Survey, search and forestry teams walk to their sites and need an aerial picture within a minute of arriving. Multicopters cover too little ground, and ordinary fixed-wing aircraft have to be built up on site. These teams need a small electric camera aircraft whose wings fold, so that one person carries it in a round case, draws it out and sends it off. It comes back to any mown field and is folded again by hand.

The case exists already and sets the stowed size. The camera is a 28 mm square module that the teams own. Their chargers serve 14.8 V packs.

| Need | Target or limit |
|---|---|
| Volume | 200 a year |
| Stowed, in the case | 127 mm clear bore, 1,150 mm long |
| Mass, ready to fly | 4.5 kg at most |
| Payload | camera, 0.06 kg |
| Camera's aim | 80° to each side, and from level to 80° down |
| Flight | 25 min at 80 km/h |
| Manoeuvre load | 2.5 g |
| Unfolding | ready within 2 s of leaving the case, without tools |
| Launch | by hand wanted |
| Landing | no runway gear; 3 g on mown grass |
| Supply | 14.8 V, 650 W at most |
| Weather | light rain, -15 to 45 °C, left standing in the sun |
| Cost to build | €4,000, with tooling spread over two years |

---

## What the case leaves for wings

The assemblies add up to a budget of 3.4 kg. Leads, fittings and paint may take it to about 4.0 kg, so I check flight at 4.0 kg.

I design each front panel for 31.3 N of lift and each rear panel for 17.8 N, 98.2 N in all. That is 98.2 / (4.0 × 9.81) = 2.5 g at 4.0 kg, where 30 and 17 N would cover only 2.4 g. The loads must rise in step with any mass above 4.0 kg.

Launch conflicts with the case. A chord of 80 to 85 mm nearly fills the bore once panels lie above and below a body. Four such panels give 0.21 m². At a lift coefficient of 1, 4.0 kg flies from √(2 × 39 / (1.225 × 0.21)) = 17 m/s. A throw gives about 10 m/s and would need three times the area. The case is fixed, so the launch wish stays unmet, and I have yet to ask the buyer whether a bungee will do.

A bungee would launch it instead. It pulls 100 N at first and slackens over 18 m, which gives 900 J; 4.0 kg at 20 m/s takes 800 J, and the rest is for drag. Merely let go, the aircraft would sink about 2.4 m before it reached 17 m/s, so it has to be thrown into the pull from shoulder height: from 10 m/s it sinks less than 1 m. Its loop, of 2.5 mm cord, sits in a slot in the front skid's keel. The slot is open toward the tail, so the loop slips out when the line goes slack. With the line 30° down, 50 N bears on the slot's 3 mm lip, about 4 MPa in PA12 that stands over 40. The slot lies 190 mm ahead of the centre of gravity and about 60 mm below it, so the pull can nose the aircraft up by some 18° against the line. The first launches have to test that.

## Four short panels, two above and two below

| Choice | Taken | Alternative, and why it loses |
|---|---|---|
| Wings | two pairs, panels 700 and 575 mm | One pair of 85 mm chord needs panels of 1,240 mm; the case is 1,150 mm long |
| Stowage | front pair aft over the deck, rear pair forward under the belly | All four on top put the rear wing level with the front wing's wake; now they are about 80 mm apart |
| Opening | torsion spring and rotary damper | A geared motor adds mass, wiring and a supply for a movement made once a flight |
| Elevon drive | servo on the hinge line | A horn and rod stand proud; folded rear panels lie about 1 mm apart |
| Propeller | behind the tail, folding blades | In front it would stand before the camera |

The body is 92 × 52 mm behind a 120 mm nose. Two fins fold forward along its sides.

## Two panels on one axis

Each pair shares one vertical axis, with one shaft inside the other. The near panel is screwed to the outer shaft, which runs in two 25 × 37 × 7 bearings. The far panel sits on the inner shaft, in two 12 × 21 × 5 bearings.

The far front panel's moment is 31.3 N × 0.35 m = 11.0 N m. The small bearings stand 13.5 mm apart, so each carries about 810 N, against a static rating near 0.9 kN. The rating is reached at 900 × 13.5 / 350 = 34.7 N, which is 2.5 g at 4.0 × 34.7 / 31.3 = 4.4 kg, so the finished aircraft has to be weighed, and above that mass the small bearings must be set further apart. This is the tightest place in the pivot.

One spring turns both shafts apart. In front, 2.4 mm wire gives 0.78 N m open and 1.56 N m folded. Drag tries to fold the front panels: about 0.6 N at 0.35 m, or 0.2 N m. At the rear, drag presses the panels onto their open stops, so 1.8 mm wire and 0.26 N m suffice.

The front damper gives 0.4 N m at 20 rpm. Against the spring's mean of 1.2 N m, each panel turns at about 3 rad/s and needs roughly 0.5 s for its 85°, plus run-up.

A sprung pin catches the panels if a gust drives them off their stops. Pulling its knob 2.6 mm frees them for folding. The fins are folded first. A finger on each lies under the front panels, so the fins rise last and cannot trap a wing.

The launch loads the front pin most. At 100 N / 4.0 kg = 25 m/s², a panel's 0.25 kg, 0.36 m out, pulls it aft with 2.3 N m. Drag adds 0.2 N m and the spring takes off 0.78 N m. The 1.7 N m left puts about 60 N on the pin, 29 mm from the axis. It is 5 mm thick and engages by 2.2 mm, so it bears with less than 6 MPa. The rear panels are only pressed onto their open stops.

## Spars in a section 9.8 mm thick

Two 7 × 1.5 mm tubes of 7075 carry each front panel. At the root's edge the moment is 31.3 N × 298 mm = 9.3 N m. Over a section modulus of 2 × 30 mm³ that is about 155 MPa, against a yield near 500 MPa. Lighter 7 × 0.5 mm tubes serve at the rear, with a short second one past the servo's bay.

An elevon needs about 0.4 × 383 Pa × 0.0090 m² × 0.022 m = 0.03 N m at 25 m/s. The servo is rated for 0.2 N m. The ABS skin outgrows the elevon on its aluminium tube by 369 mm × 50 K × 6×10⁻⁵ = 1.1 mm in hot sun. So only the knuckle next to the servo locates the elevon, and the outer two have 1.5 mm of float each way.

## A hull that is closed by its deck

An open channel twists easily. With one rear panel at full lift and the other at none, the hull takes 17.8 N × 0.29 m = 5.2 N m. The deck's 16 screws close the section into a box, and the shear flow is only about 0.5 N/mm. Ahead of the deck, 140 mm of hull under the hatch stay an open section, and their twist has to be tested.

## Camera, drive and power

Hollow-shaft gimbal motors are rated for 0.025 N m. A 0.06 kg camera 10 mm off its axis at 2.5 g asks for 0.015 N m.

The drive motor gives its rated 0.4 N m at 10,000 rpm, or 419 W. At 80% efficiency, with about 40 W for the other systems, the aircraft draws some 560 W. The motor's 0.6 N m peak would exceed 650 W, so the throttle is capped near 0.46 N m. The blades reach 140 mm from an axis 64 mm above the ground, so the controller brakes the motor and they fold before landing. At launch a turning blade could catch the line. The autopilot therefore holds the throttle shut until it has felt the pull and the pull has been gone for 0.5 s; by then the aircraft is 10 m past the loop and has lost less than 1 m/s.

A 6,200 mAh pack feeds the motor through an arming plug. A separate 3,200 mAh pack in the nose feeds everything else and helps the balance.

## Few tools, many shapes

Over two years, each tool is shared by only 400 aircraft. Dies therefore go to constant sections, and one mould to the large hollow fore body.

| Pieces | Material and process | What that asks of the shape |
|---|---|---|
| Hull, rear skins, elevons | ABS, extruded | one section throughout |
| Front skins | PC, extruded | saddles for the spars in the section |
| Fore body | PC-ABS, moulded | inside widens toward the nose |
| Dome | PC, thermoformed | 3° draft |
| Tail and nose frames, fins, tips, fairings, gimbal | PA12, sintered | fitted bores reamed afterwards |
| Deck, hatch, trays | phenolic laminate, routed | flat |
| Pivot shafts; wing roots | 7075, turned; milled | bearing seats in one chucking |
| Supports, nose plate, spinner | 6061, turned | round |
| Motor mount | 6061, laser-cut | flat |
| Spars, torque tubes | 7075 tube, sawn | straight |

Bearings, dampers, motors, servos, packs and radios are bought.

## Leads past turning joints

One rear servo lead runs through the hollow inner shaft, the other through a curved slot in the pivot's support. Camera leads pass through both gimbal motors. Motor leads keep to the left wall and most signal leads to the right. A hose joins the pitot to the airspeed sensor, and a tee joins the two static ports.

## Building it and keeping it going

Pivots, panels, tail, avionics tray and camera nose are built on the bench. The tail, frames and trays are bonded into the hull, then the fore body. Pivots, fins, drive and nose follow, then the panels, deck and battery. Both packs are unplugged and charged under a hatch with two screws. Trim weights behind the dome set the balance.

## Check against the brief

| Target | Verdict |
|---|---|
| Case | Length met: 1,004 mm of 1,150 mm with blades folded. Bore to be tested: the pitot and the rear panels' edges have less than 1 mm to spare, so each aircraft has to pass a ring gauge |
| Mass | To be weighed: 3.4 kg budgeted, about 4.0 kg expected, and the new skids add to that |
| Payload | Met: 0.06 kg asks for 0.015 N m, and the gimbal motors are rated for 0.025 N m |
| Camera's aim | Met: stops at 93° to each side, 13° up and 93° down, where 80° to each side and level to 80° down are asked |
| Flight | To be tested: 80% of 92 Wh allows 176 W for 25 min |
| 2.5 g | To be tested: spars have margin, small bearings little; the design loads cover 2.5 g at 4.0 kg, and the test raises them in step if more is weighed |
| Unfolding | To be tested: about 0.6 s expected for the wings, and up to 0.5 s more for the fins, which rise last; the new skids have to be out within the same 2 s |
| Hand launch | Missed: it flies from 17 m/s and needs a bungee, which hooks into the front skid's keel, and a throw; the bungee launch has to be tested, and with it whether staking and stretching the line still leaves a picture within a minute of arriving; the buyer's answer on the bungee is open |
| Landing | Missed on uneven fields: a rear tip touches at 1° of roll, so the ground must be smooth. Taller skids that fold for the case, and spring out clear of the opening rear panels, must replace the fixed ones and keep the slot for the bungee, at some cost in mass; their height has to be worked out and 3 g tested |
| Supply | To be tested: with the throttle cap, 0.46 N m × 1,047 rad/s / 0.8 + 40 W = 642 W, only 8 W under the limit at an assumed efficiency, so the cap has to be set by measured power |
| Weather | To be tested: dome and front pivot are closed, but the hatch has cooling slots and the hull relies on drains. Heat and cold aren't shown: the temperature of the dark ABS hull and the packs in the sun at 45 °C has to be worked out, and the packs' output measured at -15 °C |
| Cost | Not costed; extrusions, a single injection mould and bought drives serve it, but parts, labour and a 400th of the tooling have to be priced against €4,000 before release |

The balance is the other weak spot. The centre of gravity lies about 9 mm ahead of the estimated neutral point, and the first flights have to confirm that margin. Each 10 g added at the tail skid, 476 mm behind the centre of gravity, takes 10 × 476 / 4,000 = 1.2 mm of it, so the balance must be worked out again with the new skids.

The model that follows still has the fixed skids. I won't release it until the taller ones are in.

design.py (build123d, millimetres) builds the pieces and their assembly, and ends with product, the parts list, where each made piece names the folder of its shop programs. Its other words: bodies: what moves as one, the first standing still; joins: how the copies of a body hold; joints: a tree, each at 0 in the pose drawn; stops: copies that meet at the end of a range; springs: their two ends; cables: drawn only; order: each copy with the way it comes from, and how far; show: about six seconds of the product at work; yearly: how many are made in a year; spec: the ratings, loads, sizes and flows of such a product; drives: what moves each axis; tools: tool points with their payload; balances: it walks, flies, swims or balances. Part 1 of 4:

FILE: design.py
"""Folding tandem-wing camera UAV. X points to the nose, Y to the left wing; the origin lies under the front hub."""

import functools
import math

from build123d import *


# Balance: the neutral point of wings and body together lies near x = -227, and the centre of gravity has to stay 4 to 13 mm ahead of it.
# For that the tail is built light, and the pack that feeds avionics, servos and camera stands in the nose.
# Each aircraft is then trimmed to x = -218 with weights on the nose plate: four as a rule, eight at most, and 0.7 mm for each.

# Body; it stands on its two skids
AXIS_Z, NOSE_R = 64, 60  # nose and propeller axis
SEAM_X, STEP_X, HULL_END, TAIL_X = 66, -59, -600, -706
HALF, BELLY, DECK, CORNER = 46, 35, 87, 7
FRONT_FACE, REAR_FACE = DECK + 1, BELLY - 3.5  # the faces from which the wing pivots stand out
FORE_ROWS = [  # x, half width, bottom, top, fullness above and below the axis
    (66, 60, 4, 124, 2, 2), (41, 59, 5, 122, 2, 2), (16, 57, 6, 118, 2.2, 2.06),
    (-9, 54, 7, 111, 2.7, 2.2), (-34, 51, 8, 102, 3.6, 2.37), (-59, 48, 9, 92, 5, 2.55)]
COLLAR_FOOT, COLLAR_TOP = 47, 60  # the collar's sloping back, at the deck and at the crown
FORE_DRAFT, DECK_LEVEL_X, SEAM_GAP, PITOT_HOLE = 0.6, -24, 0.2, 3.1
BULKHEAD_X, NOSE_X, NOSE_WEB, NOSE_BORE, NOSE_PILOT, NOSE_SPIGOT = 29, 63.5, 4, 103, 116, 12
NOSE_SCREWS = [(side * y, z) for y, z in ((21.5, 25), (27, 96)) for side in (-1, 1)]
BUSH_Z, BUSH_HOLE = 21, 12
TRIM_AT, TRIM_W, TRIM_H, TRIM_T, TRIM_PITCH, TRIM_COUNT, STUD_D, STUD_L = (37.5, 58.5), 19, 34, 2, 20, 4, 3, 25
TRIM_STUDS = [(TRIM_AT[0], TRIM_AT[1] + side * TRIM_PITCH / 2) for side in (-1, 1)]
DOME_WALL, DOME_SKIRT, DOME_DRAFT = 1.4, 11, 3
DOME_SCREW_AT, DOME_SCREW_HOLE, ORING_AT, ORING_BORE, ORING_CORD = 3.5, 2.5, 8.5, 114, 1.5
HULL_WALL, SHELL_WALL, TAIL_WALL, BOND, BAND_LEAD_IN = 1.2, 1.6, 1.3, 0.15, 0.5
DECK_T, DECK_HALF, OPENING_HALF, DECK_GAP, DECK_END = 2, 39, 35.5, 0.2, -696
RAIL_Y, RAIL_W, RAIL_TOP, TRAY_T, TRAY_HALF = 37.5, 1.5, 38.5, 1.5, 40
WINDOW_HALF, WINDOW_LOW, WINDOW_HIGH, SPIGOT = 42.7, 40.2, 82.5, 12
HATCH_X, HATCH_END, LID_SCREW_Y, LID_BOSS, BAR_T = -40, -200, 32, 7, 4
TONGUE_Y, TONGUE_W, TONGUE_L, TONGUE_T = 27, 14, 4, 1  # the hatch's two tongues
# Rails, frame and deck bar carry the deck's inserts. Each is placed by its own dowels in the hull's ledge, and none butts on the next
FRAME_L, FRAME_ROW, BATTERY_FRAME_X, END_GAP = 16, 4, -159, 1
DECK_DOWEL_D, DECK_DOWEL_L, DECK_DOWEL_HOLE, DECK_DOWEL_Y = 1.5, 4, 1.55, (OPENING_HALF + DECK_HALF) / 2
INSERT_HOLE, INSERT_DEEP = 3, 5.5
FRAME_X = (HULL_END + SPIGOT + HATCH_END - FRAME_L / 2) / 2
DECK_RAIL_L, DECK_RAIL_T, DECK_RAIL_PITCH = FRAME_X - FRAME_L / 2 - HULL_END - SPIGOT - 2 * END_GAP, 1.5, 65
DECK_RAIL_XS = [FRAME_X + side * ((FRAME_L + DECK_RAIL_L) / 2 + END_GAP) for side in (-1, 1)]
HATCH_SCREW_XS, TAIL_SCREW_XS = [HATCH_END + FRAME_ROW], [HULL_END + SPIGOT / 2, DECK_END + 5]
DECK_SCREW_XS = [HATCH_END - FRAME_ROW, FRAME_X, *TAIL_SCREW_XS, *[x + side * DECK_RAIL_PITCH / 2 for x in DECK_RAIL_XS for side in (-1, 1)]]
DECK_POCKET_W, DECK_POCKET, DECK_RIM = 56, 1, 11
VENTS, VENT_L, VENT_W = ((-110, 24), (-78, -4)), 34, 13
SKID_L, SKID_W, SKID_T, KEEL_W, KEEL_RAMPS = 112, 26, 1.5, 10, (14, 28)
HOOK_LIP, HOOK_GAP = 3, 2.8  # the slot in the keel for the bungee's loop
TAIL_SKID_X, TAIL_SKID_L, TAIL_SKID_T, TAIL_SKID_RAKE, TENON_L, TENON_H = -694, 22, 5, 14, 14, 12
SKID_RIBS, SKID_RIB_END = (3, 2), 7  # the floor's ribs behind and before the tail skid: their thicknesses, and their height at the side walls
DRAIN_D, CHIN_DRAIN_X, HULL_DRAIN_XS = 3, 60, (-146, -385, -583)  # one in each bay
ARMING_X, ARMING_Z, MAIN_SWITCH_X, MAIN_SWITCH_Z, PANEL_HOLE = -262, 62, -228, 54, 20  # on the left side
PITOT_X, PITOT_D, PITOT_WALL, PITOT_IN, PITOT_OUT, PITOT_TIP, PITOT_BEND = -5, 3, 0.5, 46, 61.8, 80, 6
STATIC_X, STATIC_Z, STATIC_HOLE, STATIC_BORE, STATIC_FLANGE = -176, 49, 4, 1, 8  # a flush port in each side of the hull
NIPPLE_D, NIPPLE_L, NIPPLE_BORE, TEE_BODY = 2.6, 4, 1.2, 4  # for hose 4 x 2
PITOT_CORNERS = [(0, PITOT_IN), (0, PITOT_OUT), (PITOT_TIP - PITOT_X, PITOT_OUT)]

# Wings: each is drawn with its span along +Y from the pivot and its leading edge toward +X
FOIL_T, FOIL_EDGE, FRONT_WALL, REAR_WALL = 9.6, 0.8, 1, 0.8
FRONT_SPAN, FRONT_CHORD, FRONT_CAMBER, FRONT_SWEEP, FRONT_CUFF, FRONT_TIP = 700, 85, 0.02, 5, 62, 45
REAR_X, REAR_SPAN, REAR_CHORD, REAR_CUFF, REAR_TIP = -642, 575, 80, 134.5, 30
NECK_EDGE, NECK_END, CUFF_END, HOLLOW_FROM = -26, 116, 28, 35
FRONT_SKIN, REAR_SKIN = FRONT_SPAN - FRONT_TIP - FRONT_CUFF, REAR_SPAN - REAR_TIP - REAR_CUFF
FRONT_CELLS, REAR_CELLS, TONGUE = ((38.5, -4), (-5, -31)), ((37.5, 1), (0, -11)), 8
SPAR_D, FRONT_SPAR_WALL, REAR_SPAR_WALL, SPAR_XS, SPAR_START = 7, 1.5, 0.5, (25, 9), 26.5
SPAR_LONG, SPAR_REAR, SPAR_STUB = 560, 450, 210  # the stub doubles the rear spar past the servo's bay and into the skin
ROOT_R, ROOT_T, ROOT_ARM, ROOT_END, SOCKET_D, SOCKET_DEEP = 23, 10, (3, 31), 52, 7.1, 26
ARM_POCKET_L, ARM_POCKET_W, ARM_POCKET, ARM_RIM = 34, 6, 8.5, 3
HINGE_X, HINGE_GAP, ELEVON_R, ELEVON_THROW = -18, 0.5, 3, 20
ELEVON_FLOAT = 1.5  # room along the span at the tip and at the outer two knuckles, since heat stretches the skin more than the elevon
ELEVON_L, SKIN_BACK = REAR_SKIN - ELEVON_FLOAT, HINGE_X + ELEVON_R + HINGE_GAP
TUBE_D, TUBE_WALL, TUBE_HOLE = 4, 0.5, 4.05
KNUCKLE_YS, KNUCKLE_W, KNUCKLE_SLOT, KNUCKLE_FOOT = (20, ELEVON_L / 2, ELEVON_L - 20), 5.5, 6, 14
KNUCKLE_SLOTS = (KNUCKLE_SLOT, *[KNUCKLE_W + 2 * ELEVON_FLOAT] * 2)  # the one next to the servo locates the elevon
T_GROOVE = ((1, 2), (1.5, 4))  # depth and height of its mouth and its chamber
SERVO_X, SERVO_Y, SERVO_L, SERVO_W, SERVO_T = HINGE_X + 7, 106, 30, 26, 8  # its shaft lies on the hinge line
SPLINE_D, SPLINE_ROOT, SPLINE_TEETH, SPLINE_L, SERVO_SLIDE = 3.9, 3.5, 15, 3, 3.5
COUPLING_D, COUPLING_L, COUPLING_Y, TUBE_IN = 7.5, 11, SERVO_Y + SERVO_W / 2 + 0.3, 7
TUBE_Y = COUPLING_Y + COUPLING_L - TUBE_IN
TUBE_L = REAR_CUFF + ELEVON_L - TUBE_Y
EAR_XS, EAR_Y, EAR_W, EAR_T, COVER_T, COVER_FROM, COVER_TO = (SERVO_X - 11, SERVO_X + 11), 86.5, 6.6, 1.2, 1, 78, 132
COVER_SCREWS = [*[(x, EAR_Y) for x in EAR_XS], (SERVO_X + 7, 126)]
LEAD_Z, LEAD_R, LEAD_SLOT = -2, 25, 3  # the servo lead's height in the wing, and where it leaves the root
WAY_X, WAY_W, WAY_L = ROOT_ARM[0] - 6.2, 10, 12  # the window through which its plug enters the rear cuff

# Pivot unit
# Heights are counted from the support's outer face, toward the wings.
FLANGE_R, FLANGE_T, FLANGE_PCD, BARREL_D, WELL_R = 38, 4, 64, 40.94, 27
RELIEF_W, RELIEF_ARC, RELIEF_DEEP = 8, 40, 3  # pockets that lighten the rear flange
BIG, SMALL = (25, 37, 7), (12, 21, 5)  # bearings 6805 and 6801
BIG_WS, SMALL_WS = (-7, -15), (0.5, -13)
HOUSING_PRESS, SMALL_PRESS, SHAFT_PRESS = 0.02, 0.01, 0.01  # on the diameter: seats N7, M6 and k5
NEAR_W, FAR_W, WASHER_T = 6, 17, 0.8  # the middle planes of the two roots
SHAFT_FLANGE_D, SHAFT_FLANGE_T, ROOT_PCD, ROOT_BORE = 40, 4.5, 32, 18.5
OUTER_END_D, OUTER_FLATS, OUTER_BORE, OUTER_END = 20, 18, 15.5, -25
INNER_HEAD_D, INNER_HEAD_FLATS, INNER_STEM_D, INNER_FLATS, INNER_BORE = 14, 12, 11.9, 8, 5
FRONT_END, REAR_END = -68, -50.5  # where the inner shafts end
CAP_D, REAR_CAP_D, CAP_T, CAP_THREAD, CAP_PITCH, CAP_PCD = 46, 27, 5.5, 10, 1, 20
SLEEVE_R, SLEEVE_WALL, WINDOW_TOP, DOWEL_R, DOWEL_HOLE = 22.5, 2, -15, 21.7, 2.05
LUG_T, OUTER_LUG_W, LUG_BACK, NOSE_W, MAGNET_R, MAGNET_D, WAVE_H = 4, -19.5, 3, 10, 16, 4, 0.9
INNER_LUG_WS = (FRONT_END + LUG_BACK, REAR_END + LUG_BACK)  # the sleeves end here too, so that a lug just clear of its sleeve is still on the flats and on the spring's leg
# An inner lug hangs far beyond its bearings. It has two opposite noses, so that its stops put no side load on them; the second runs in a short window of the sleeve.
SHORT_WINDOW, MAGNET_ASIDE = LUG_T + 1, 135
MAGNET_ANGLES = (180, -MAGNET_ASIDE, 180, MAGNET_ASIDE)  # from the nose that holds the spring: outer and inner lug in front, then at the rear
LUG_PLAY, LEG_PLAY, SET_SCREW, SET_SCREW_L = 0.04, 0.1, 2, 3
DASHPOT_D, DASHPOT_HUB, DASHPOT_TOP, DASHPOT_END = 28, 16, -21.2, REAR_END + LUG_BACK + LUG_T + WAVE_H  # the rotary damper inside the spring
ARBOR_WALL, ARBOR_WEB = 1.2, 5
COIL_R, COIL_LEGS = 17.5, (7, 4)  # straight wire right through the inner lug, and in the outer lug under a set screw; the bends lie between the lugs
FRONT_WIRE, FRONT_PITCH, FRONT_BEND, FRONT_TURNS, FRONT_FREE = 2.4, 2.7, 5, 12, 170  # 0.78 N m open; 1.56 N m and 1210 MPa folded
REAR_WIRE, REAR_PITCH, REAR_BEND, REAR_TURNS, REAR_FREE = 1.8, 2.1, 3.75, 8, 120  # 0.26 N m open; 0.66 N m and 1200 MPa folded
FRONT_LEG_R, REAR_LEG_R = (math.hypot(COIL_R, bend) for bend in (FRONT_BEND, REAR_BEND))
FRONT_FOLD, REAR_FOLD = 90 - FRONT_SWEEP, 90
FRONT_KEY, REAR_KEY = -45, 225  # where the support's dowel and the sleeve's notch point
FRONT_NOSES, REAR_NOSES = (-FRONT_FOLD, 0), (270, 180)  # outer and inner lug, wings open

# Wing lock: a sprung pin in the far root drops into the near root when both panels lie on their open stops.
# Its knob stands behind the hub cap
LOCK_R, LOCK_AT, LOCK_EAR, LOCK_TRACK_R = 29, 115, 10.4, 32
LOCK_EARLY = 1.5  # degrees by which the slot runs on past the pin, so that it drops before the stops meet whatever lugs, sleeve and roots are off
LOCK_D, LOCK_NECK, LOCK_STEM, LOCK_THREAD, LOCK_PITCH = 5, 3.7, 3.2, 2.5, 0.45
LOCK_CATCH, LOCK_LIFT, LOCK_GUIDE, LOCK_FLOOR, LOCK_SLOT = 2.2, 2.6, 2.5, 1, 5.3
LOCK_WIRE, LOCK_COIL_D, LOCK_COILS, LOCK_FREE, LOCK_FITTED = 0.4, 4.7, 4, 9, ROOT_T - LOCK_GUIDE - LOCK_FLOOR
KNOB_D, KNOB_NECK, KNOB_H, KNOB_RIM = 10, 6, 4.5, 2

# Fins
FIN_X, FIN_Y, FIN_Z, FIN_CANT = -684, 47.5, 61, 4
FIN_HEIGHT, FIN_CHORD, FIN_T, FIN_ROOT_R, FIN_FLARE, FIN_TIP, FIN_GAP = 215, 50, 5, 17, 45, 42, 0.5
FIN_POCKET_D, FIN_POCKET, FIN_BOSS, FIN_SHAFT_D, FIN_HEAD_D, FIN_HEAD_T = 16, 13, 23, 5, 10, 1.5
FIN_SEAT, FIN_PLAY = 6.95, 0.07  # reamed in line for both 7 mm bushes, which close by 0.025 in it
FIN_THICK, FIN_THIN = 4.2, 2.4  # at the flare and at the tip
FIN_STOP_R, FIN_STOP_W, FIN_STOP_AT, FIN_STOP_ARC, FIN_FOLD = 12.75, 4.5, -33, 24, 90
# Folded, a finger on the trailing edge lies between deck and front panels, which hold the fin down until they have swung past it
FINGER_AT, FINGER_W = 195, 4
FINGER = [(26.9, -13.4), (28, 3.4), (14, 3.4), (19, -0.5), (24.2, -4), (25.8, -8), (25.4, -13.4)]  # behind the fin's middle, and out from its pad
FIN_WIRE, FIN_COIL_R, FIN_COIL_PITCH, FIN_COIL_BEND, FIN_COIL_LEG = 1, 6.5, 1.35, 2.4, 3
FIN_TURNS, FIN_FREE = 7.5, 90  # 0.05 N m upright; 0.1 N m and 1140 MPa folded
FIN_LEG_R = math.hypot(FIN_COIL_R, FIN_COIL_BEND)

# Drive
MOUNT_T, MOUNT_SCREWS = 2.5, [(y, z) for y in (-38, 38) for z in (BELLY + 8, DECK - 8)]
MOTOR_D, MOTOR_H, MOTOR_BASE, MOTOR_STATOR, MOTOR_STUD, MOTOR_CROSS, MOTOR_DEEP = 37.3, 30, 32.1, 31, 16, 19, 4
PORT_D, PORT_R, PHASE_ENDS = 9, 14, ((12.1, -50.6), (12.1, -39.4), (14.1, -45))  # the ports in the mount; radius and angle of each phase lead
YOKE_T, YOKE_HALF, YOKE_H, YOKE_BORE, FORK_W, FORK_FLOOR, PIN_X, PIN_Y, PIN_HOLE = 10, 21.5, 14, 5.05, 8.2, 4.25, -5.5, 17, 3.1
BLADE_ROWS = [(8, 7, 4.4, 15), (24, 16, 3.2, 34), (41, 21, 2.6, 26), (58, 22, 2.2, 21), (75, 21, 1.9, 17),
              (92, 18, 1.6, 15), (108, 14, 1.3, 13), (123, 7, 0.9, 11)]  # from the pin: span, chord, thickness, angle
SPINNER_D, SPINNER_L, SPINNER_THREAD, SPINNER_BAR, BAR_HOLE = 20, 24, 7.5, 15, 3

# Camera gimbal
GIMBAL_X, GIMBAL_Z, DAMPER_L, DAMPER_D, ARCH_RS, ARCH_FROM = 100.5, 60, 8, 8, (35, 49.5), 21
ARCH_T, HAUNCH_L, HAUNCH_H = 5, 5.5, 3.5
DAMPERS = [(side * y, z) for y, z in ((38, 84), (22, 103)) for side in (-1, 1)]
PANCAKE_D, PANCAKE_H, PANCAKE_BORE, STATOR_PCD, ROTOR_PCD = 28, 15, 6, 19, 16
PLATE_T, PAN_FACE, TILT_FACE, CAMERA_W, CAMERA_Y, CAMERA_BACK, CAMERA_HOLES = 3, 28, 12, 28, -5, -16, 18
PAN_RANGE, TILT_RANGE, PEG_R, PEG_D, PEG_L, TILT_LUG_AT = (-93, 93), (-13, 93), 17, 4, 3.6, 70  # the end stops; the last in degrees up from aft
DRIVER_AT, DRIVER_HOLES, DRIVER_LIFT = (-32, 58.5), 20, 4
DRIVER_SCREWS = [(DRIVER_AT[0] + i * DRIVER_HOLES / 2, DRIVER_AT[1] + j * DRIVER_HOLES / 2) for i in (-1, 1) for j in (-1, 1)]

# Electrics
TRAY_Z, STANDOFF, BOARD_T, STACK = RAIL_TOP + TRAY_T, 8, 1.6, 30.5
BOARD_Z = TRAY_Z + STANDOFF
BATTERY_X, BATTERY_L, BATTERY_W, BATTERY_H, STRAP_X, STRAP_W, RIBBON_W = -98.6, 98, 68, 42, -122, 20, 15
BATTERY_STOP, BATTERY_WALL, BATTERY_PAD = BATTERY_X + BATTERY_L / 2 + 0.4, 60, (16, 40, 6)  # the pad takes up 3 mm of a pack's length
PACK_L, PACK_W, PACK_H, PACK_Z, PACK_LEAD_Y = 33, 88, 50, 29.5, 37  # the nose pack
BATTERY_TRAY, AVIONICS_TRAY = (STEP_X - END_GAP, BATTERY_FRAME_X + FRAME_L / 2), (BATTERY_FRAME_X - FRAME_L / 2, FRAME_X + FRAME_L / 2)
XT60, XT30 = (8.3, 15.8, 22, 14, 7.7, 7.2), (5.2, 10.2, 9, 10, 5.5, 5)  # section, length of socket and of plug, depth of the nose, pitch
XT60_X, XT60_Z = -172, 71.4
POWER_AT, POWER_L, POWER_W, POWER_CORNER, POWER_HOLES = (-211, -8), 62, 50, 3, (54, 42)
PILOT_AT, RADIO_AT, ESC_AT = (-272, 0), (-321, -14), (-360, 20)
GNSS_AT, RECEIVER_AT, AIRSPEED_AT, ANTENNA_X = (-560, -19), (-450, -22), (-203, 29), -330
NOSE_INLET, SWITCH_PADS = (26, 6), ((20.1, 20), (15.5, 20))
POWER_OUTLETS = {"servos": (-17, 20), "radio supply": (-5.5, 20), "avionics": (6, 20), "gimbal supply": (13, -20.5)}
STANDOFFS = [(x + i * a / 2, y + j * b / 2) for x, y, a, b in ((*POWER_AT, *POWER_HOLES), (*PILOT_AT, STACK, STACK), (*RADIO_AT, STACK, STACK))
             for i in (-1, 1) for j in (-1, 1)]

LEAD_IN, M2_CLEAR, M3_CLEAR = 0.3, 2.2, 3.4
SUNK = {2: (2.24, 1.2), 3: (3.36, M3_CLEAR / 2), 4: (4.48, 2.25)}  # ISO 10642: radius of the head and of the hole

UP = (Align.CENTER, Align.CENTER, Align.MIN)
DOWN = (Align.CENTER, Align.CENTER, Align.MAX)


def polar(r, angle):
    return r * math.cos(math.radians(angle)), r * math.sin(math.radians(angle))


def turned(points):
    """A solid of revolution about Z from its (radius, height) corners."""
    with BuildPart() as part:
        with BuildSketch(Plane.XZ):
            with BuildLine():
                Polyline(*points, close=True)
            make_face()
        revolve(axis=Axis.Z)
    return part.part


def tube(d, bore, length):
    with BuildPart() as part:
        with BuildSketch():
            Circle(d / 2)
            Circle(bore / 2, mode=Mode.SUBTRACT)
        extrude(amount=length)
    return part.part


def groove_ring(radius, top, width):
    return turned([(radius, top), (radius + 2, top), (radius + 2, top - width), (radius, top - width)])


def mirrored(shape, plane):
    with BuildPart() as part:
        add(shape)
        mirror(about=plane, mode=Mode.REPLACE)
    return part.part


def sunk_hole(m, depth):
    """What a countersunk ISO 10642 screw needs below z = 0."""
    head, clear = SUNK[m]
    return turned([(0, 0), (head, 0), (clear, clear - head), (clear, -depth), (0, -depth)])


# ---------------------------------------------------------------- body


def fore_loft(inset=0.0):
    """The fore body's outer form, or a form that lies evenly inside it."""
    with BuildPart() as part:
        for x, half, low, high, above, below in FORE_ROWS:
            points = []
            for step in range(48):
                c, s = polar(1, 90 + 7.5 * step)
                power, reach = (above, high - AXIS_Z) if s > 0 else (below, AXIS_Z - low)
                radius = (abs(c) ** power + abs(s) ** power) ** (-1 / power)
                points.append(((half - inset) * radius * c, AXIS_Z + (reach - inset) * radius * s))
            with BuildSketch(Plane.YZ.offset(x)):
                with BuildLine():
                    add(Edge.make_spline(points, periodic=True, parameters=list(range(49))))
                make_face()
        loft()
    return part.part


def above_deck(inset=0.0):
    """The room in which the front wings swing, or all that lies nearer to it than the inset. The deck falls aft by the mould's draft."""
    on_deck = lambda x: (x, FRONT_FACE - inset + (x - DECK_LEVEL_X) * math.tan(math.radians(FORE_DRAFT)))
    crown = AXIS_Z + NOSE_R + 1
    with BuildPart() as part:
        with BuildSketch(Plane.XZ):
            Polygon(on_deck(STEP_X - 20), on_deck(COLLAR_FOOT + 0.7 * inset), (COLLAR_TOP + inset, crown), (STEP_X - 20, crown), align=None)
        extrude(amount=NOSE_R + 5, both=True)
    return part.part


@functools.cache
def fore_room(play=0.0):
    """The inside of the fore body, which widens all the way to the seam."""
    with BuildPart() as room:
        add(fore_loft(SHELL_WALL + play))
        add(above_deck(SHELL_WALL + play), mode=Mode.SUBTRACT)
        split(bisect_by=Plane.YZ.offset(STEP_X + SHELL_WALL + play))
    return room.part


def body_section(inset=0.0):
    with BuildSketch() as sketch:
        with Locations((0, (BELLY + DECK) / 2)):
            RectangleRounded(2 * (HALF - inset), DECK - BELLY - 2 * inset, CORNER - inset)
    return sketch.sketch


def hull_room(play=0.0):
    """The inside of the hull up to the deck, with its ledges and tray rails."""
    ledge = DECK - DECK_T
    with BuildSketch() as sketch:
        add(body_section(HULL_WALL + play))
        with Locations((0, ledge - HULL_WALL - play)):
            Rectangle(2 * HALF, 10, align=(Align.CENTER, Align.MIN), mode=Mode.SUBTRACT)
        with Locations((0, ledge)):
            Rectangle(2 * (OPENING_HALF - play), 10, align=(Align.CENTER, Align.MAX))
        with Locations((-RAIL_Y, RAIL_TOP + play), (RAIL_Y, RAIL_TOP + play)):
            Rectangle(RAIL_W + 2 * play, 10, align=(Align.CENTER, Align.MAX), mode=Mode.SUBTRACT)
    return sketch.sketch


def frame_window():
    with BuildSketch() as sketch:
        with Locations((0, (WINDOW_LOW + WINDOW_HIGH) / 2)):
            RectangleRounded(2 * WINDOW_HALF, WINDOW_HIGH - WINDOW_LOW, 5)
        with Locations((0, WINDOW_LOW)):
            Rectangle(2 * RAIL_Y - 6, 4)
    return sketch.sketch


def hull_plug(back, front, leads=(True, True)):
    """A form that slides into the hull and is bonded there, with a lead-in at its back end, its front end or both."""
    rows = [(back, BAND_LEAD_IN), (back + 1, 0)] if leads[0] else [(back, 0)]
    rows += [(front - 1, 0), (front, BAND_LEAD_IN)] if leads[1] else [(front, 0)]
    with BuildPart() as plug:
        for x, less in rows:
            with BuildSketch(Plane.YZ.offset(x)):
                add(hull_room(BOND + less))
        loft(ruled=True)
    return plug.part


def frame_band(back, front, leads=(True, True)):
    """What frames and spigots have in common."""
    with BuildPart() as band:
        add(hull_plug(back, front, leads))
        with BuildSketch(Plane.YZ.offset(back)):
            add(frame_window())
        extrude(amount=front - back, mode=Mode.SUBTRACT)
    return band.part


def lid_bosses(x, length):
    """Two bosses, one at each side of the hull's opening."""
    with BuildPart() as bosses:
        with Locations(*[(x, side * (OPENING_HALF - BOND - LID_BOSS / 2), DECK - DECK_T) for side in (-1, 1)]):
            Box(length, LID_BOSS, LID_BOSS, align=DOWN)
    return bosses.part


def insert_holes(screw_xs):
    """The holes for the M2 inserts under deck and hatch."""
    with BuildPart() as holes:
        with Locations(*[(x, y, DECK - DECK_T) for x, y in lid_screws(screw_xs)]):
            Cylinder(INSERT_HOLE / 2, INSERT_DEEP, align=DOWN)
    return holes.part


def on_ledge(xs, sides=(-1, 1)):
    """The places of the deck dowels, which lie sunk in the hull's ledge under the deck."""
    return [Pos(x, side * DECK_DOWEL_Y, DECK - DECK_T) for x in xs for side in sides]


def battery_way(back, front):
    """The room through which the battery is lifted out."""
    with BuildPart() as room:
        with Locations(((back + front) / 2, 0, BATTERY_WALL)):
            Box(front - back, 2 * OPENING_HALF, DECK, align=UP)
    return room.part


def hull_section():
    with BuildSketch() as sketch:
        add(body_section())
        add(hull_room(), mode=Mode.SUBTRACT)
        with Locations((0, DECK - DECK_T)):
            Rectangle(2 * DECK_HALF, 10, align=(Align.CENTER, Align.MIN), mode=Mode.SUBTRACT)
    return sketch.sketch


ARMING, MAIN_SWITCH = (Plane((x, HALF, z), x_dir=(0, 0, 1), z_dir=(0, 1, 0)).location for x, z in ((ARMING_X, ARMING_Z), (MAIN_SWITCH_X, MAIN_SWITCH_Z)))
HULL_DRAINS = [Pos(x, 0, BELLY) * Rot(180, 0, 0) for x in HULL_DRAIN_XS]
DECK_DOWELS = on_ledge([DECK_RAIL_XS[0], FRAME_X, DECK_RAIL_XS[1], HATCH_END])
STATIC_PORTS = [Plane((STATIC_X, side * HALF, STATIC_Z), z_dir=(0, side, 0)).location for side in (-1, 1)]


def make_hull():
    with BuildPart() as hull:
        with BuildSketch(Plane.YZ.offset(HULL_END)):
            add(hull_section())
        extrude(amount=STEP_X - HULL_END)
        with Locations(ARMING, MAIN_SWITCH):
            Hole(PANEL_HOLE / 2, 2 * HULL_WALL)
        with Locations(*HULL_DRAINS):
            Hole(DRAIN_D / 2, 2 * HULL_WALL)
        with Locations(*STATIC_PORTS):
            Hole(STATIC_HOLE / 2, 2 * HULL_WALL)
        with Locations(*DECK_DOWELS):
            Hole(DECK_DOWEL_HOLE / 2, DECK_DOWEL_L)
    return hull.part


def make_frame():
    with BuildPart() as frame:
        add(frame_band(-FRAME_L / 2, FRAME_L / 2))
        add(lid_bosses(0, LID_BOSS))
        add(insert_holes([0]), mode=Mode.SUBTRACT)
        with Locations(*on_ledge([0])):
            Hole(DECK_DOWEL_HOLE / 2, LID_BOSS)
    return frame.part


def make_battery_frame():
    """Open at the top, so that the battery comes out with its leads. Its low wall carries the pad, a saddle for the battery's socket, and an arm for the static tee."""
    front, saddle, seat = FRAME_L / 2, XT60_X - BATTERY_FRAME_X, XT60_Z - XT60[1] / 2
    with BuildPart() as frame:
        add(frame_band(-front, front))
        add(battery_way(-front, front), mode=Mode.SUBTRACT)
        with Locations((front - 1, 0, RAIL_TOP - 1)):
            Box(2.5, 2 * AIRSPEED_AT[1] + TEE_BODY, BATTERY_WALL - RAIL_TOP + 1, align=(Align.MAX, Align.CENTER, Align.MIN))
        with BuildSketch(station(XT60[2] / 2)):
            Polygon((front - 2, RAIL_TOP - 1), (front - 2, BATTERY_WALL), (saddle + 6, seat), (saddle + 6, seat + 6), (saddle - 6, seat + 6), (saddle - 6, seat - 3),
                    (-2, RAIL_TOP - 1), align=None)
            Polygon((front - 4.5, TRAY_Z + 6), (front - 4.5, BATTERY_WALL - 2.5), (saddle + 2, seat - 4), (0, TRAY_Z + 6), align=None, mode=Mode.SUBTRACT)
            with Locations((saddle, seat)):
                Rectangle(XT60[0] + 2 * BOND, XT60[1], align=(Align.CENTER, Align.MIN), mode=Mode.SUBTRACT)
        extrude(amount=4, both=True)
        with Locations((front - 1, AIRSPEED_AT[1], STATIC_Z)):
            Box(BATTERY_FRAME_X + front - 1 - STATIC_X - TEE_BODY / 2, TEE_BODY, TEE_BODY, align=(Align.MAX, Align.CENTER, Align.CENTER))
    return frame.part


def make_deck_bar():
    """It lies under the joint of hatch and deck, behind the battery plugs."""
    with BuildPart() as bar:
        add(hull_plug(-FRAME_L / 2, FRAME_L / 2))
        split(bisect_by=Plane.XY.offset(DECK - DECK_T - BAR_T))
        add(lid_bosses(0, FRAME_L))
        add(insert_holes([-FRAME_ROW, FRAME_ROW]), mode=Mode.SUBTRACT)
        with Locations(*on_ledge([0])):
            Hole(DECK_DOWEL_HOLE / 2, LID_BOSS)
    return bar.part


def make_deck_rail():
    """Bonded under the hull's ledge. With the deck screwed to it the hull is a closed box, which carries the elevons' roll torque."""
    edge, top, under = OPENING_HALF - BOND, DECK - DECK_T, DECK - DECK_T - HULL_WALL - BOND
    with BuildPart() as rail:
        with BuildSketch(Plane.YZ):
            Polygon((edge - DECK_RAIL_T, top), (edge - DECK_RAIL_T, under - DECK_RAIL_T), (edge + 6, under - DECK_RAIL_T), (edge + 6, under), (edge, under), (edge, top), align=None)
        extrude(amount=DECK_RAIL_L / 2, both=True)
        with Locations((0, edge - LID_BOSS / 2, top)):
            with GridLocations(DECK_RAIL_PITCH, 0, 2, 1):
                Box(LID_BOSS, LID_BOSS, LID_BOSS, align=DOWN)
        add(insert_holes([-DECK_RAIL_PITCH / 2, DECK_RAIL_PITCH / 2]), mode=Mode.SUBTRACT)
        with Locations((0, DECK_DOWEL_Y, under)):
            Cylinder(2, 3, align=DOWN)  # the dowel's boss
        with Locations(*on_ledge([0], [1])):
            Hole(DECK_DOWEL_HOLE / 2, LID_BOSS)
    return rail.part


def dome_radius(along, inside=0.0):
    return NOSE_R - inside - along * math.tan(math.radians(DOME_DRAFT))


def dome_form(inside=0.0, rim=0.0):
    """The dome as a solid, from the height of its rim: a drafted skirt under a spherical cap."""
    ball = dome_radius(DOME_SKIRT, inside) * math.cos(math.radians(DOME_DRAFT))
    on_ball = lambda angle: Vector(polar(ball, angle)) + Vector(0, DOME_SKIRT)
    with BuildPart() as form:
        with BuildSketch(Plane.XZ):
            with BuildLine():
                Polyline(on_ball(90), (0, rim), (dome_radius(rim, inside), rim), on_ball(DOME_DRAFT))
                ThreePointArc(on_ball(DOME_DRAFT), on_ball(45), on_ball(90))
            make_face()
        revolve(axis=Axis.Z)
    return form.part


DOME = Plane((SEAM_X + SEAM_GAP, 0, AXIS_Z), x_dir=(0, 1, 0), z_dir=(1, 0, 0)).location
DOME_SCREWS = [Rot(0, 0, a) * Pos(dome_radius(DOME_SCREW_AT) + 0.1, 0, DOME_SCREW_AT) * Rot(0, 90 - DOME_DRAFT, 0) for a in (45, 135, 225, 315)]


def make_dome():
    with BuildPart() as dome:
        add(dome_form())
        add(dome_form(DOME_WALL), mode=Mode.SUBTRACT)
        with Locations(*DOME_SCREWS):
            Cylinder(DOME_SCREW_HOLE / 2, 8, mode=Mode.SUBTRACT)
    return dome.part


def fore_form():
    """The fore body as a solid, with the three tabs that are bonded into the hull."""
    side, floor = HALF - HULL_WALL - BOND, BELLY + HULL_WALL + BOND
    with BuildPart() as form:
        add(fore_loft())
        add(above_deck(), mode=Mode.SUBTRACT)
        with BuildSketch(Plane.YZ.offset(STEP_X)):
            with Locations(*[(s * (side - SHELL_WALL / 2), (BELLY + DECK) / 2) for s in (-1, 1)]):
                Rectangle(SHELL_WALL, 32)
            with Locations((0, floor + SHELL_WALL / 2)):
                Rectangle(2 * RAIL_Y - 8, SHELL_WALL)
        for tab in list(form.pending_faces):
            extrude(tab, amount=SPIGOT, dir=(-1, 0, 0), taper=FORE_DRAFT)
    return form.part


def fore_openings():
    """The window in the step's wall and the notch for the hatch; both open toward the tail."""
    with BuildPart() as openings:
        with BuildSketch(Plane.YZ.offset(STEP_X - 0.5)):
            add(frame_window())
        extrude(amount=SHELL_WALL + 1)
        with BuildSketch(Plane.XY.offset(WINDOW_HIGH - 2)):
            Polygon((HATCH_X, DECK_HALF), (STEP_X - 1, DECK_HALF + 0.5), (STEP_X - 1, -DECK_HALF - 0.5), (HATCH_X, -DECK_HALF), align=None)
        extrude(amount=10)
    return openings.part


def pivot_opening(height):
    return Pos(0, 0, FRONT_FACE - FLANGE_T) * Cylinder(FLANGE_R + 0.2, height, align=UP, mode=Mode.PRIVATE)


PITOT_PORT = Plane((PITOT_X, NOSE_R, AXIS_Z), z_dir=(0, 1, 0)).location
CHIN_DRAIN = Pos(CHIN_DRAIN_X, 0, AXIS_Z - NOSE_R) * Rot(180, 0, 0)


def make_fore_body():
    with BuildPart() as body:
        add(fore_form())
        add([fore_room(), fore_openings(), pivot_opening(10)], mode=Mode.SUBTRACT)
        with Locations(PITOT_PORT):
            Hole(PITOT_HOLE / 2, NOSE_R - PITOT_IN)
        with Locations(CHIN_DRAIN):
            Hole(DRAIN_D / 2, 2 * SHELL_WALL)
    return body.part


def make_nose_frame():
    """It slides into the fore body from the front, and carries the wing pivot, the nose pack, the nose plate and the pitot. The hatch's tongues go between it and the shell."""
    ledge = DECK - DECK_T
    with BuildPart() as frame:
        with Locations((BATTERY_STOP, 0, FRONT_FACE)):
            Box(NOSE_X - BATTERY_STOP, 2 * FLANGE_R + 12, 5, align=(Align.MIN, Align.CENTER, Align.MAX))  # bonded under the deck
            Box(6, 16, FRONT_FACE - TRAY_Z - 8, align=(Align.MIN, Align.CENTER, Align.MAX))  # the battery's front stop
        with Locations((0, 0, FRONT_FACE)):
            Cylinder(FLANGE_R + 3, FLANGE_T + 3, align=DOWN)
            with PolarLocations(FLANGE_PCD / 2, 4, 45):
                Cylinder(5.5, FLANGE_T + 10, align=DOWN)
        with BuildSketch(Plane.YZ.offset(BULKHEAD_X)):
            Rectangle(130, FRONT_FACE, align=(Align.CENTER, Align.MIN))
            with Locations((0, 34)):
                RectangleRounded(28, 70, 8, mode=Mode.SUBTRACT)  # for the gimbal's leads, and to drain
            with Locations((-PACK_LEAD_Y, 54), (PACK_LEAD_Y, 54)):
                SlotOverall(30, 13, 90, mode=Mode.SUBTRACT)  # the pack's plug passes through
        extrude(amount=-2.5)
        with Locations(*[(BULKHEAD_X, s * (PACK_W / 2 + 2), AXIS_Z + 5) for s in (-1, 1)]):
            Box(16, 3, 18, align=(Align.MIN, Align.CENTER, Align.CENTER))  # the pack's side guides
        with Locations(*[(BULKHEAD_X, y, PACK_Z) for y, _ in NOSE_SCREWS[:2]]):
            Box(NOSE_X - BULKHEAD_X, 9, 9, align=(Align.MIN, Align.CENTER, Align.MAX))  # its rails
        with Locations(*[(NOSE_X, y, z + 4.5) for y, z in NOSE_SCREWS[2:]]):
            Box(14, 9, 15, align=(Align.MAX, Align.CENTER, Align.MAX))
        with Locations((PITOT_X, NOSE_R, FRONT_FACE)):  # the pitot's socket
            Box(9, NOSE_R - FLANGE_R, 5, align=(Align.CENTER, Align.MAX, Align.MAX))
            Box(9, NOSE_R - PITOT_IN - 3, FRONT_FACE - AXIS_Z + 4.5, align=(Align.CENTER, Align.MAX, Align.MAX))
        add(fore_room(BOND), mode=Mode.INTERSECT)
        with Locations((HATCH_X, 0, ledge)):
            Box(HATCH_X - STEP_X, 2 * HALF, 5, align=(Align.MAX, Align.CENTER, Align.MIN), mode=Mode.SUBTRACT)  # the hatch's seat
        with Locations(*[(HATCH_X, side * TONGUE_Y, ledge - DECK_GAP) for side in (-1, 1)]):
            Box(2 * TONGUE_L, TONGUE_W + 5, 5, align=UP, mode=Mode.SUBTRACT)  # pockets for its tongues
        add(pivot_opening(10), mode=Mode.SUBTRACT)
        with Locations((0, 0, FRONT_FACE - FLANGE_T)):
            Cylinder(WELL_R, 11, align=DOWN, mode=Mode.SUBTRACT)
            with PolarLocations(FLANGE_PCD / 2, 4, 45):
                Hole(2.5, 8)  # M4 inserts
        with BuildSketch(Plane.YZ.offset(NOSE_X)):
            with Locations(*NOSE_SCREWS):
                Circle(2)  # M3 inserts
        extrude(amount=-6.5, mode=Mode.SUBTRACT)
        with Locations(PITOT_PORT):
            Hole(PITOT_HOLE / 2, NOSE_R - PITOT_IN)
    return frame.part


def spigot_radius(along):
    return dome_radius(along, DOME_WALL + 0.2)


NOSE_BACK = NOSE_X - SEAM_X - SEAM_GAP
NOSE_FLOOR = NOSE_BACK + NOSE_WEB
NOSE_OUTSIDE = [(NOSE_PILOT / 2 - 0.5, NOSE_BACK), (NOSE_PILOT / 2, NOSE_BACK + 0.5), (NOSE_PILOT / 2, 0), (spigot_radius(0), 0),
                (spigot_radius(NOSE_SPIGOT - 1), NOSE_SPIGOT - 1), (spigot_radius(NOSE_SPIGOT - 1) - 0.7, NOSE_SPIGOT)]
NOSE_INSIDE = [(NOSE_BORE / 2 + 0.5, NOSE_SPIGOT), (NOSE_BORE / 2, NOSE_SPIGOT - 0.5), (NOSE_BORE / 2, NOSE_FLOOR)]
ORING_GROOVE, DOME_TAP, DOME_DRILL = (ORING_BORE / 2, ORING_AT + 1.1, 2.2), 4.2, 5.2
DOME_TAPS = [place * Pos(0, 0, -DOME_WALL - 0.3) for place in DOME_SCREWS]
on_nose = lambda points: [Pos(y, z - AXIS_Z, NOSE_FLOOR) for y, z in points]


def make_nose_plate():
    """The dome's spigot and the base of the gimbal. The O-ring keeps rain out at the seam, and the dome's screws end in blind holes on its wet side.
    The dome breathes into the body through the cable bush."""
    with BuildPart() as plate:
        add(turned([(0, NOSE_BACK), *NOSE_OUTSIDE, *NOSE_INSIDE, (0, NOSE_FLOOR)]))
        add(groove_ring(*ORING_GROOVE), mode=Mode.SUBTRACT)
        with Locations(*DOME_TAPS):
            add(turned([(0, 1), (1, 1), (1, -DOME_TAP), (0.8, -DOME_TAP), (0.8, 0.5 - DOME_DRILL), (0, -DOME_DRILL)]), mode=Mode.SUBTRACT)  # M2
        for points, d in ((NOSE_SCREWS, M3_CLEAR), (DAMPERS, 3), (DRIVER_SCREWS, 2), (TRIM_STUDS, STUD_D), ([(0, BUSH_Z)], BUSH_HOLE)):  # M3 for the dampers, M2 for the driver
            with Locations(*on_nose(points)):
                Hole(d / 2, NOSE_WEB)
    return plate.part


def trim_outline():
    with BuildSketch() as sketch:
        RectangleRounded(TRIM_W, TRIM_H, 4)
        with GridLocations(0, TRIM_PITCH, 1, 2):
            Circle(M3_CLEAR / 2, mode=Mode.SUBTRACT)
    return sketch.sketch


def make_trim_weight():
    """10 g. With the dome off, weights are stacked on the nose plate's two studs and clamped by lock nuts."""
    with BuildPart() as weight:
        extrude(trim_outline(), amount=TRIM_T)
    return weight.part


def make_skid():
    """A strip with a keel that keeps the dome 4 mm off the ground."""
    front, back = SKID_L / 2, -SKID_L / 2
    with BuildPart() as skid:
        with BuildSketch():
            SlotOverall(SKID_L, SKID_W)
        extrude(amount=20)
        add(fore_loft(-SKID_T - 0.1), mode=Mode.INTERSECT)
        with BuildSketch(Plane.XZ):
            Polygon((front - 2, 12), (back + 2, 12), (back + 2, 7), (back + KEEL_RAMPS[1], 0), (front - KEEL_RAMPS[0], 0), (front - 2, 2.5), align=None)
        extrude(amount=KEEL_W / 2, both=True)
        add(fore_loft(-0.1), mode=Mode.SUBTRACT)
        with Locations((back + KEEL_RAMPS[1], 0, HOOK_LIP)):  # the launching hook; open toward the tail, so that the slack loop slips out
            Box(KEEL_RAMPS[1], KEEL_W + 2, HOOK_GAP, align=(Align.MAX, Align.CENTER, Align.MIN), mode=Mode.SUBTRACT)
    return skid.part


def make_tail_skid():
    """It keeps the rear hub 4 mm and the lower panel 9 mm off the ground."""
    front, back = TAIL_SKID_L / 2, -TAIL_SKID_L / 2
    with BuildPart() as skid:
        with BuildSketch(Plane.XZ) as blade:
            Polygon((front, BELLY), (back, BELLY), (back - TAIL_SKID_RAKE / 2, 0), (front - TAIL_SKID_RAKE, 0), align=None)
            fillet(blade.vertices().group_by(Axis.Y)[0].sort_by(Axis.X)[-1], 10)
            with Locations((0, BELLY)):
                Rectangle(TENON_L, TENON_H, align=(Align.CENTER, Align.MIN))
        extrude(amount=TAIL_SKID_T / 2, both=True)
        with BuildSketch(Plane.XY.offset(BELLY)):
            RectangleRounded(TAIL_SKID_L + 1, 4 * TAIL_SKID_T, 4)
        extrude(amount=-SKID_T)
    return skid.part


def fin_plane(side):
    """The face of a fin's pad, side 1 on the left: Z points out of it and Y up the fin."""
    out, down = polar(1, FIN_CANT)
    return Plane((FIN_X, side * FIN_Y, FIN_Z), x_dir=(-side, 0, 0), z_dir=(0, side * out, -down))


TAIL_DRAINS = [Pos(TAIL_SKID_X, side * HALF / 2, BELLY) * Rot(180, 0, 0) for side in (-1, 1)]  # between the skid's ribs

def make_tail_frame():
    seat = REAR_FACE + FLANGE_T
    early = math.degrees(0.25 / FIN_STOP_R)  # the groove is 0.5 wider than the lug that stops at its ends
    with BuildPart() as tail:
        with BuildSketch(Plane.YZ.offset(HULL_END)):
            add(body_section())
            add(body_section(TAIL_WALL), mode=Mode.SUBTRACT)
        extrude(amount=TAIL_X - HULL_END)
        with BuildSketch(Plane.YZ.offset(HULL_END)):
            add(body_section())
            add(frame_window(), mode=Mode.SUBTRACT)
        extrude(amount=-2)
        add(frame_band(HULL_END, HULL_END + SPIGOT, (False, True)))  # spigot
        with Locations((HULL_END, 0, DECK - TAIL_WALL / 2)):  # ledge for the deck
            Box(HULL_END - DECK_END + 2, 2 * DECK_HALF + 4, DECK_T + 1, align=(Align.MAX, Align.CENTER, Align.MAX))
        add([lid_bosses(x, LID_BOSS) for x in TAIL_SCREW_XS])
        with Locations((HULL_END, 0, DECK - DECK_T)):
            Box(HULL_END - DECK_END, 2 * DECK_HALF, DECK_T, align=(Align.MAX, Align.CENTER, Align.MIN), mode=Mode.SUBTRACT)
        with Locations((HULL_END - 2, 0, DECK - DECK_T)):
            Box(HULL_END - 2 - TAIL_SCREW_XS[1] - LID_BOSS / 2, 2 * OPENING_HALF, DECK_T, align=(Align.MAX, Align.CENTER, Align.MAX), mode=Mode.SUBTRACT)
        add(insert_holes(TAIL_SCREW_XS), mode=Mode.SUBTRACT)
        with Locations((TAIL_SKID_X, 0, BELLY)):  # socket of the skid
            Box(TAIL_SKID_L, TAIL_SKID_T + 4, TENON_H, align=UP)
            Box(TENON_L + 2 * BOND, TAIL_SKID_T + 2 * BOND, TENON_H, align=UP, mode=Mode.SUBTRACT)
        for end, thick in zip((-1, 1), SKID_RIBS):  # two ribs take its load to the side walls
            with BuildSketch(Plane.YZ.offset(TAIL_SKID_X + end * TAIL_SKID_L / 2)):
                Polygon((-HALF, BELLY), (HALF, BELLY), (HALF, BELLY + SKID_RIB_END), (HALF / 4, BELLY + TENON_H), (-HALF / 4, BELLY + TENON_H), (-HALF, BELLY + SKID_RIB_END), align=None)
                add(body_section(TAIL_WALL / 2), mode=Mode.INTERSECT)
            extrude(amount=-end * thick)
        with Locations(*TAIL_DRAINS):
            Hole(DRAIN_D / 2, 2 * TAIL_WALL)
        with BuildSketch(Plane.XZ):  # and a keel ties it to the pivot's seat
            Polygon((TAIL_SKID_X + TAIL_SKID_L / 2, BELLY + 1), (REAR_X - WELL_R, BELLY + 1), (REAR_X - WELL_R, seat + 3), (TAIL_SKID_X + TAIL_SKID_L / 2, BELLY + TENON_H), align=None)
        extrude(amount=TAIL_SKID_T / 2, both=True)
        with Locations((REAR_X, 0, BELLY + 1)):  # seat of the rear pivot
            Cylinder(FLANGE_R + 1, 2.5, align=UP)
            with PolarLocations(FLANGE_PCD / 2, 4, 45):
                Cylinder(5.5, 9, align=UP)
        with Locations(Pos(REAR_X, 0, seat) * Rot(180, 0, 0)):
            Cylinder(FLANGE_R + 0.2, 2, align=UP, mode=Mode.SUBTRACT)
            Cylinder(WELL_R, 11, align=DOWN, mode=Mode.SUBTRACT)
            with PolarLocations(FLANGE_PCD / 2, 4, 45):
                Hole(2.5, 8)  # M4 inserts
        with BuildSketch(Plane.YZ.offset(TAIL_X)):  # bosses for the motor mount
            with Locations(*[(y * 1.04, z + math.copysign(1.5, z - FIN_Z)) for y, z in MOUNT_SCREWS]):
                RectangleRounded(11.4, 11.4, 4.5)
        extrude(amount=8)
        with BuildSketch(Plane.YZ.offset(TAIL_X)):
            with Locations(*MOUNT_SCREWS):
                Circle(2)  # M3 inserts
        extrude(amount=6.5, mode=Mode.SUBTRACT)
        for side in (-1, 1):
            pad = fin_plane(side)
            with Locations(pad):
                add(turned([(0, 0), (FIN_ROOT_R, 0), (FIN_ROOT_R, -6), (FIN_POCKET_D / 2 + 1.6, -6), (FIN_POCKET_D / 2 + 1.6, -FIN_POCKET - 5), (6, -FIN_POCKET - 5), (6, -FIN_BOSS), (0, -FIN_BOSS)]))
                Cylinder(FIN_POCKET_D / 2, FIN_POCKET, align=DOWN, mode=Mode.SUBTRACT)
                Cylinder(FIN_SEAT / 2, FIN_BOSS, align=DOWN, mode=Mode.SUBTRACT)
                with Locations((0, -FIN_LEG_R, -FIN_POCKET)):
                    Hole(FIN_WIRE / 2 + 0.15, 4)  # the spring's fixed leg
            with BuildSketch(pad):
                with BuildLine():
                    track = CenterArc((0, 0), FIN_STOP_R, FIN_STOP_AT - early, 2 * early - FIN_STOP_ARC - FIN_FOLD)
                SlotArc(track, FIN_STOP_W + 0.5)
            extrude(amount=-4.5, mode=Mode.SUBTRACT)
    return tail.part


def lid_outline(front, back):
    with BuildSketch() as sketch:
        with Locations(((front + back) / 2, 0)):
            RectangleRounded(front - back - 2 * DECK_GAP, 2 * (DECK_HALF - DECK_GAP), 1)
    return sketch.sketch


def hatch_outline():
    with BuildSketch() as sketch:
        add(lid_outline(HATCH_X, HATCH_END))
        with Locations(*[(HATCH_X - DECK_GAP, side * TONGUE_Y) for side in (-1, 1)]):
            RectangleRounded(2 * TONGUE_L, TONGUE_W, 1)
        fillet([v for v in sketch.vertices() if abs(v.X - HATCH_X + DECK_GAP) < 0.01 and abs(v.Y) < TONGUE_Y + TONGUE_W / 2 + 1], 2.1)
        with Locations(*VENTS):
            SlotOverall(VENT_L, VENT_W, mode=Mode.SUBTRACT)
    return sketch.sketch


def lid_screws(xs):
    return [(x, side * LID_SCREW_Y) for x in xs for side in (-1, 1)]


def lid(outline, screw_xs):
    with BuildPart() as plate:
        extrude(outline, amount=-DECK_T)
        with Locations(*lid_screws(screw_xs)):
            add(sunk_hole(2, DECK_T), mode=Mode.SUBTRACT)
    return plate.part


def make_hatch():
    """Its front lies under the wings and is held by the tongues; with its two screws out it is tipped up and drawn aft."""
    with BuildPart() as hatch:
        add(lid(hatch_outline(), HATCH_SCREW_XS))
        with Locations((HATCH_X - DECK_GAP, 0, 0)):
            Box(2 * TONGUE_L, 2 * DECK_HALF, DECK_T - TONGUE_T, align=(Align.MIN, Align.CENTER, Align.MAX), mode=Mode.SUBTRACT)
    return hatch.part


def deck_outline():
    return lid_outline(HATCH_END, DECK_END)


def deck_pockets():
    """One in the underside over each bay."""
    bars = (HATCH_END, FRAME_X, TAIL_SCREW_XS[0], DECK_END)
    with BuildSketch() as sketch:
        for front, back in zip(bars, bars[1:]):
            with Locations(((front + back) / 2, 0)):
                RectangleRounded(front - back - 2 * DECK_RIM, DECK_POCKET_W, 8)
    return sketch.sketch


def make_deck():
    with BuildPart() as deck:
        add(lid(deck_outline(), DECK_SCREW_XS))
        with BuildSketch(Plane.XY.offset(-DECK_T)):
            add(deck_pockets())
        extrude(amount=DECK_POCKET, mode=Mode.SUBTRACT)
    return deck.part


def tray_outline(ends, windows):
    """A window is its middle, its length and its width."""
    with BuildSketch() as sketch:
        with Locations((sum(ends) / 2, 0)):
            RectangleRounded(ends[0] - ends[1], 2 * TRAY_HALF, 1)
        for middle, length, width in windows:
            with Locations(middle):
                RectangleRounded(length, width, min(width / 2 - 0.1, 5), mode=Mode.SUBTRACT)
    return sketch.sketch


def battery_tray_outline():
    return tray_outline(BATTERY_TRAY, [((STRAP_X, s * (BATTERY_W / 2 + 1.2)), STRAP_W + 4, 3) for s in (-1, 1)])


def avionics_tray_outline():
    return tray_outline(AVIONICS_TRAY, [(POWER_AT, 42, 46), (PILOT_AT, 20, 60), (RADIO_AT, 20, 36), ((ESC_AT[0] - 4, RADIO_AT[1] - 2), 38, 32)])


def make_battery_tray():
    with BuildPart() as tray:
        extrude(battery_tray_outline(), amount=-TRAY_T)
    return tray.part


def make_avionics_tray():
    with BuildPart() as tray:
        extrude(avionics_tray_outline(), amount=-TRAY_T)
        with Locations(*STANDOFFS):
            Hole(M3_CLEAR / 2)
    return tray.part


def make_pitot():
    with BuildPart() as pitot:
        with BuildLine() as path:
            FilletPolyline(*PITOT_CORNERS, radius=PITOT_BEND)
        with BuildSketch(Plane((0, PITOT_IN, 0), z_dir=(0, 1, 0))):
            Circle(PITOT_D / 2)
            Circle(PITOT_D / 2 - PITOT_WALL, mode=Mode.SUBTRACT)
        sweep(path=path.line)
    return pitot.part


PORT_BACK = -HULL_WALL - 1
PORT_TIP = PORT_BACK - NIPPLE_L
PORT_OUTSIDE = [(NIPPLE_D / 2 - LEAD_IN, PORT_TIP), (NIPPLE_D / 2, PORT_TIP + LEAD_IN), (NIPPLE_D / 2, PORT_BACK), (STATIC_FLANGE / 2, PORT_BACK), (STATIC_FLANGE / 2, -HULL_WALL),
                (STATIC_HOLE / 2 - 0.05, -HULL_WALL), (STATIC_HOLE / 2 - 0.05, 0)]


def make_static_port():
    """Bonded in from inside, with its face flush with the hull's. The two are joined by a tee, which evens out a sideslip."""
    return turned([(STATIC_BORE / 2, PORT_TIP), *PORT_OUTSIDE, (STATIC_BORE / 2, 0)])


# ---------------------------------------------------------------- wings and fins


def foil_point(u, side, chord, thick, camber):
    """The upper (side 1) or lower surface of a NACA four-digit section, at the share u of its chord."""
    half = 5 * thick * (0.2969 * math.sqrt(u) - 0.126 * u - 0.3516 * u**2 + 0.2843 * u**3 - 0.1036 * u**4) + FOIL_EDGE / 2 * u
    middle = camber * chord * (0.09 - ((u - 0.4) / (0.4 if u < 0.4 else 0.6)) ** 2)
    return chord * (0.5 - u), middle + side * half


def foil(chord, thick=FOIL_T, camber=0.0):
    shares = [(k / 16) ** 2 for k in range(17)]
    upper, lower = ([foil_point(u, side, chord, thick, camber) for u in shares] for side in (1, -1))
    with BuildSketch() as sketch:
        with BuildLine():
            add(Edge.make_spline(upper[::-1] + lower[1:], parameters=list(range(33))))
            Line(lower[-1], upper[-1])
        make_face()
    return sketch.sketch


def cell(ends, chord, camber, play=0.0):
    """A hollow of a wing section between two places along its chord, or a form that lies evenly inside it."""
    wall = play + (FRONT_WALL if chord == FRONT_CHORD else REAR_WALL)
    front, back = ends[0] - play, ends[1] + play
    lines = []
    for side in (1, -1):
        points = []
        for k in range(9):
            x = front + (back - front) * (k / 8) ** 1.5
            z, z_next = (foil_point(0.5 - v / chord, side, chord, FOIL_T, camber)[1] for v in (x, x - 0.1))
            points.append((x, z - side * wall * math.hypot(1, 10 * (z_next - z))))
        lines.append(points)
    with BuildSketch() as sketch:
        with BuildLine():
            Spline(*lines[0])
            Spline(*lines[1])
            Line(lines[0][0], lines[1][0])
            Line(lines[0][-1], lines[1][-1])
        make_face()
        fillet(sketch.vertices(), 0.5)
    return sketch.sketch


def station(y):
    """A plane across the span; a section drawn on it is extruded outward by a negative amount."""
    return Plane.XZ.offset(-y)


def skin_section(chord, camber, cells, spars, back):
    with BuildSketch() as hollows:
        for ends in cells:
            add(cell(ends, chord, camber))
        with Locations(*[(x, 0) for x in spars]):
            Rectangle(4, 2 * FOIL_T, mode=Mode.SUBTRACT)  # saddles for the spars
            Circle(SPAR_D / 2 + 0.1)
    with BuildSketch() as sketch:
        add(foil(chord, camber=camber))
        add(hollows.sketch, mode=Mode.SUBTRACT)
        with Locations((back, 0)):
            Rectangle(chord, 2 * FOIL_T, align=(Align.MAX, Align.CENTER), mode=Mode.SUBTRACT)
    return sketch.sketch


def front_section():
    return skin_section(FRONT_CHORD, FRONT_CAMBER, FRONT_CELLS, SPAR_XS, -FRONT_CHORD)


def t_groove(play=0.0):
    """The groove in the rear skin's back wall, from x = 0 forward, or a foot that lies evenly inside it."""
    (mouth, low), (chamber, high) = T_GROOVE
    with BuildSketch() as sketch:
        Rectangle(2 * (mouth + chamber - play), low - 2 * play)
        with Locations((mouth + chamber / 2, 0)):
            Rectangle(chamber - 2 * play, high - 2 * play)
    return sketch.sketch


def rear_section():
    with BuildSketch() as sketch:
        add(skin_section(REAR_CHORD, 0, REAR_CELLS, SPAR_XS, SKIN_BACK))
        with Locations((SKIN_BACK, 0)):
            add(t_groove(), mode=Mode.SUBTRACT)
    return sketch.sketch


def profile(section, length):
    with BuildPart() as part:
        with BuildSketch(station(0)):
            add(section)
        extrude(amount=-length)
    return part.part


def make_front_skin():
    return profile(front_section(), FRONT_SKIN)


def make_rear_skin():
    return profile(rear_section(), REAR_SKIN)


def elevon_outline():
    edge = -REAR_CHORD / 2 - HINGE_X
    touch = polar(ELEVON_R, 90 + math.degrees(math.asin((ELEVON_R - FOIL_EDGE / 2) / -edge)))
    with BuildSketch() as sketch:
        with BuildLine():
            Polyline(touch, (edge, FOIL_EDGE / 2), (edge, -FOIL_EDGE / 2), (touch[0], -touch[1]))
            ThreePointArc((touch[0], -touch[1]), (ELEVON_R, 0), touch)
        make_face()
    return sketch.sketch
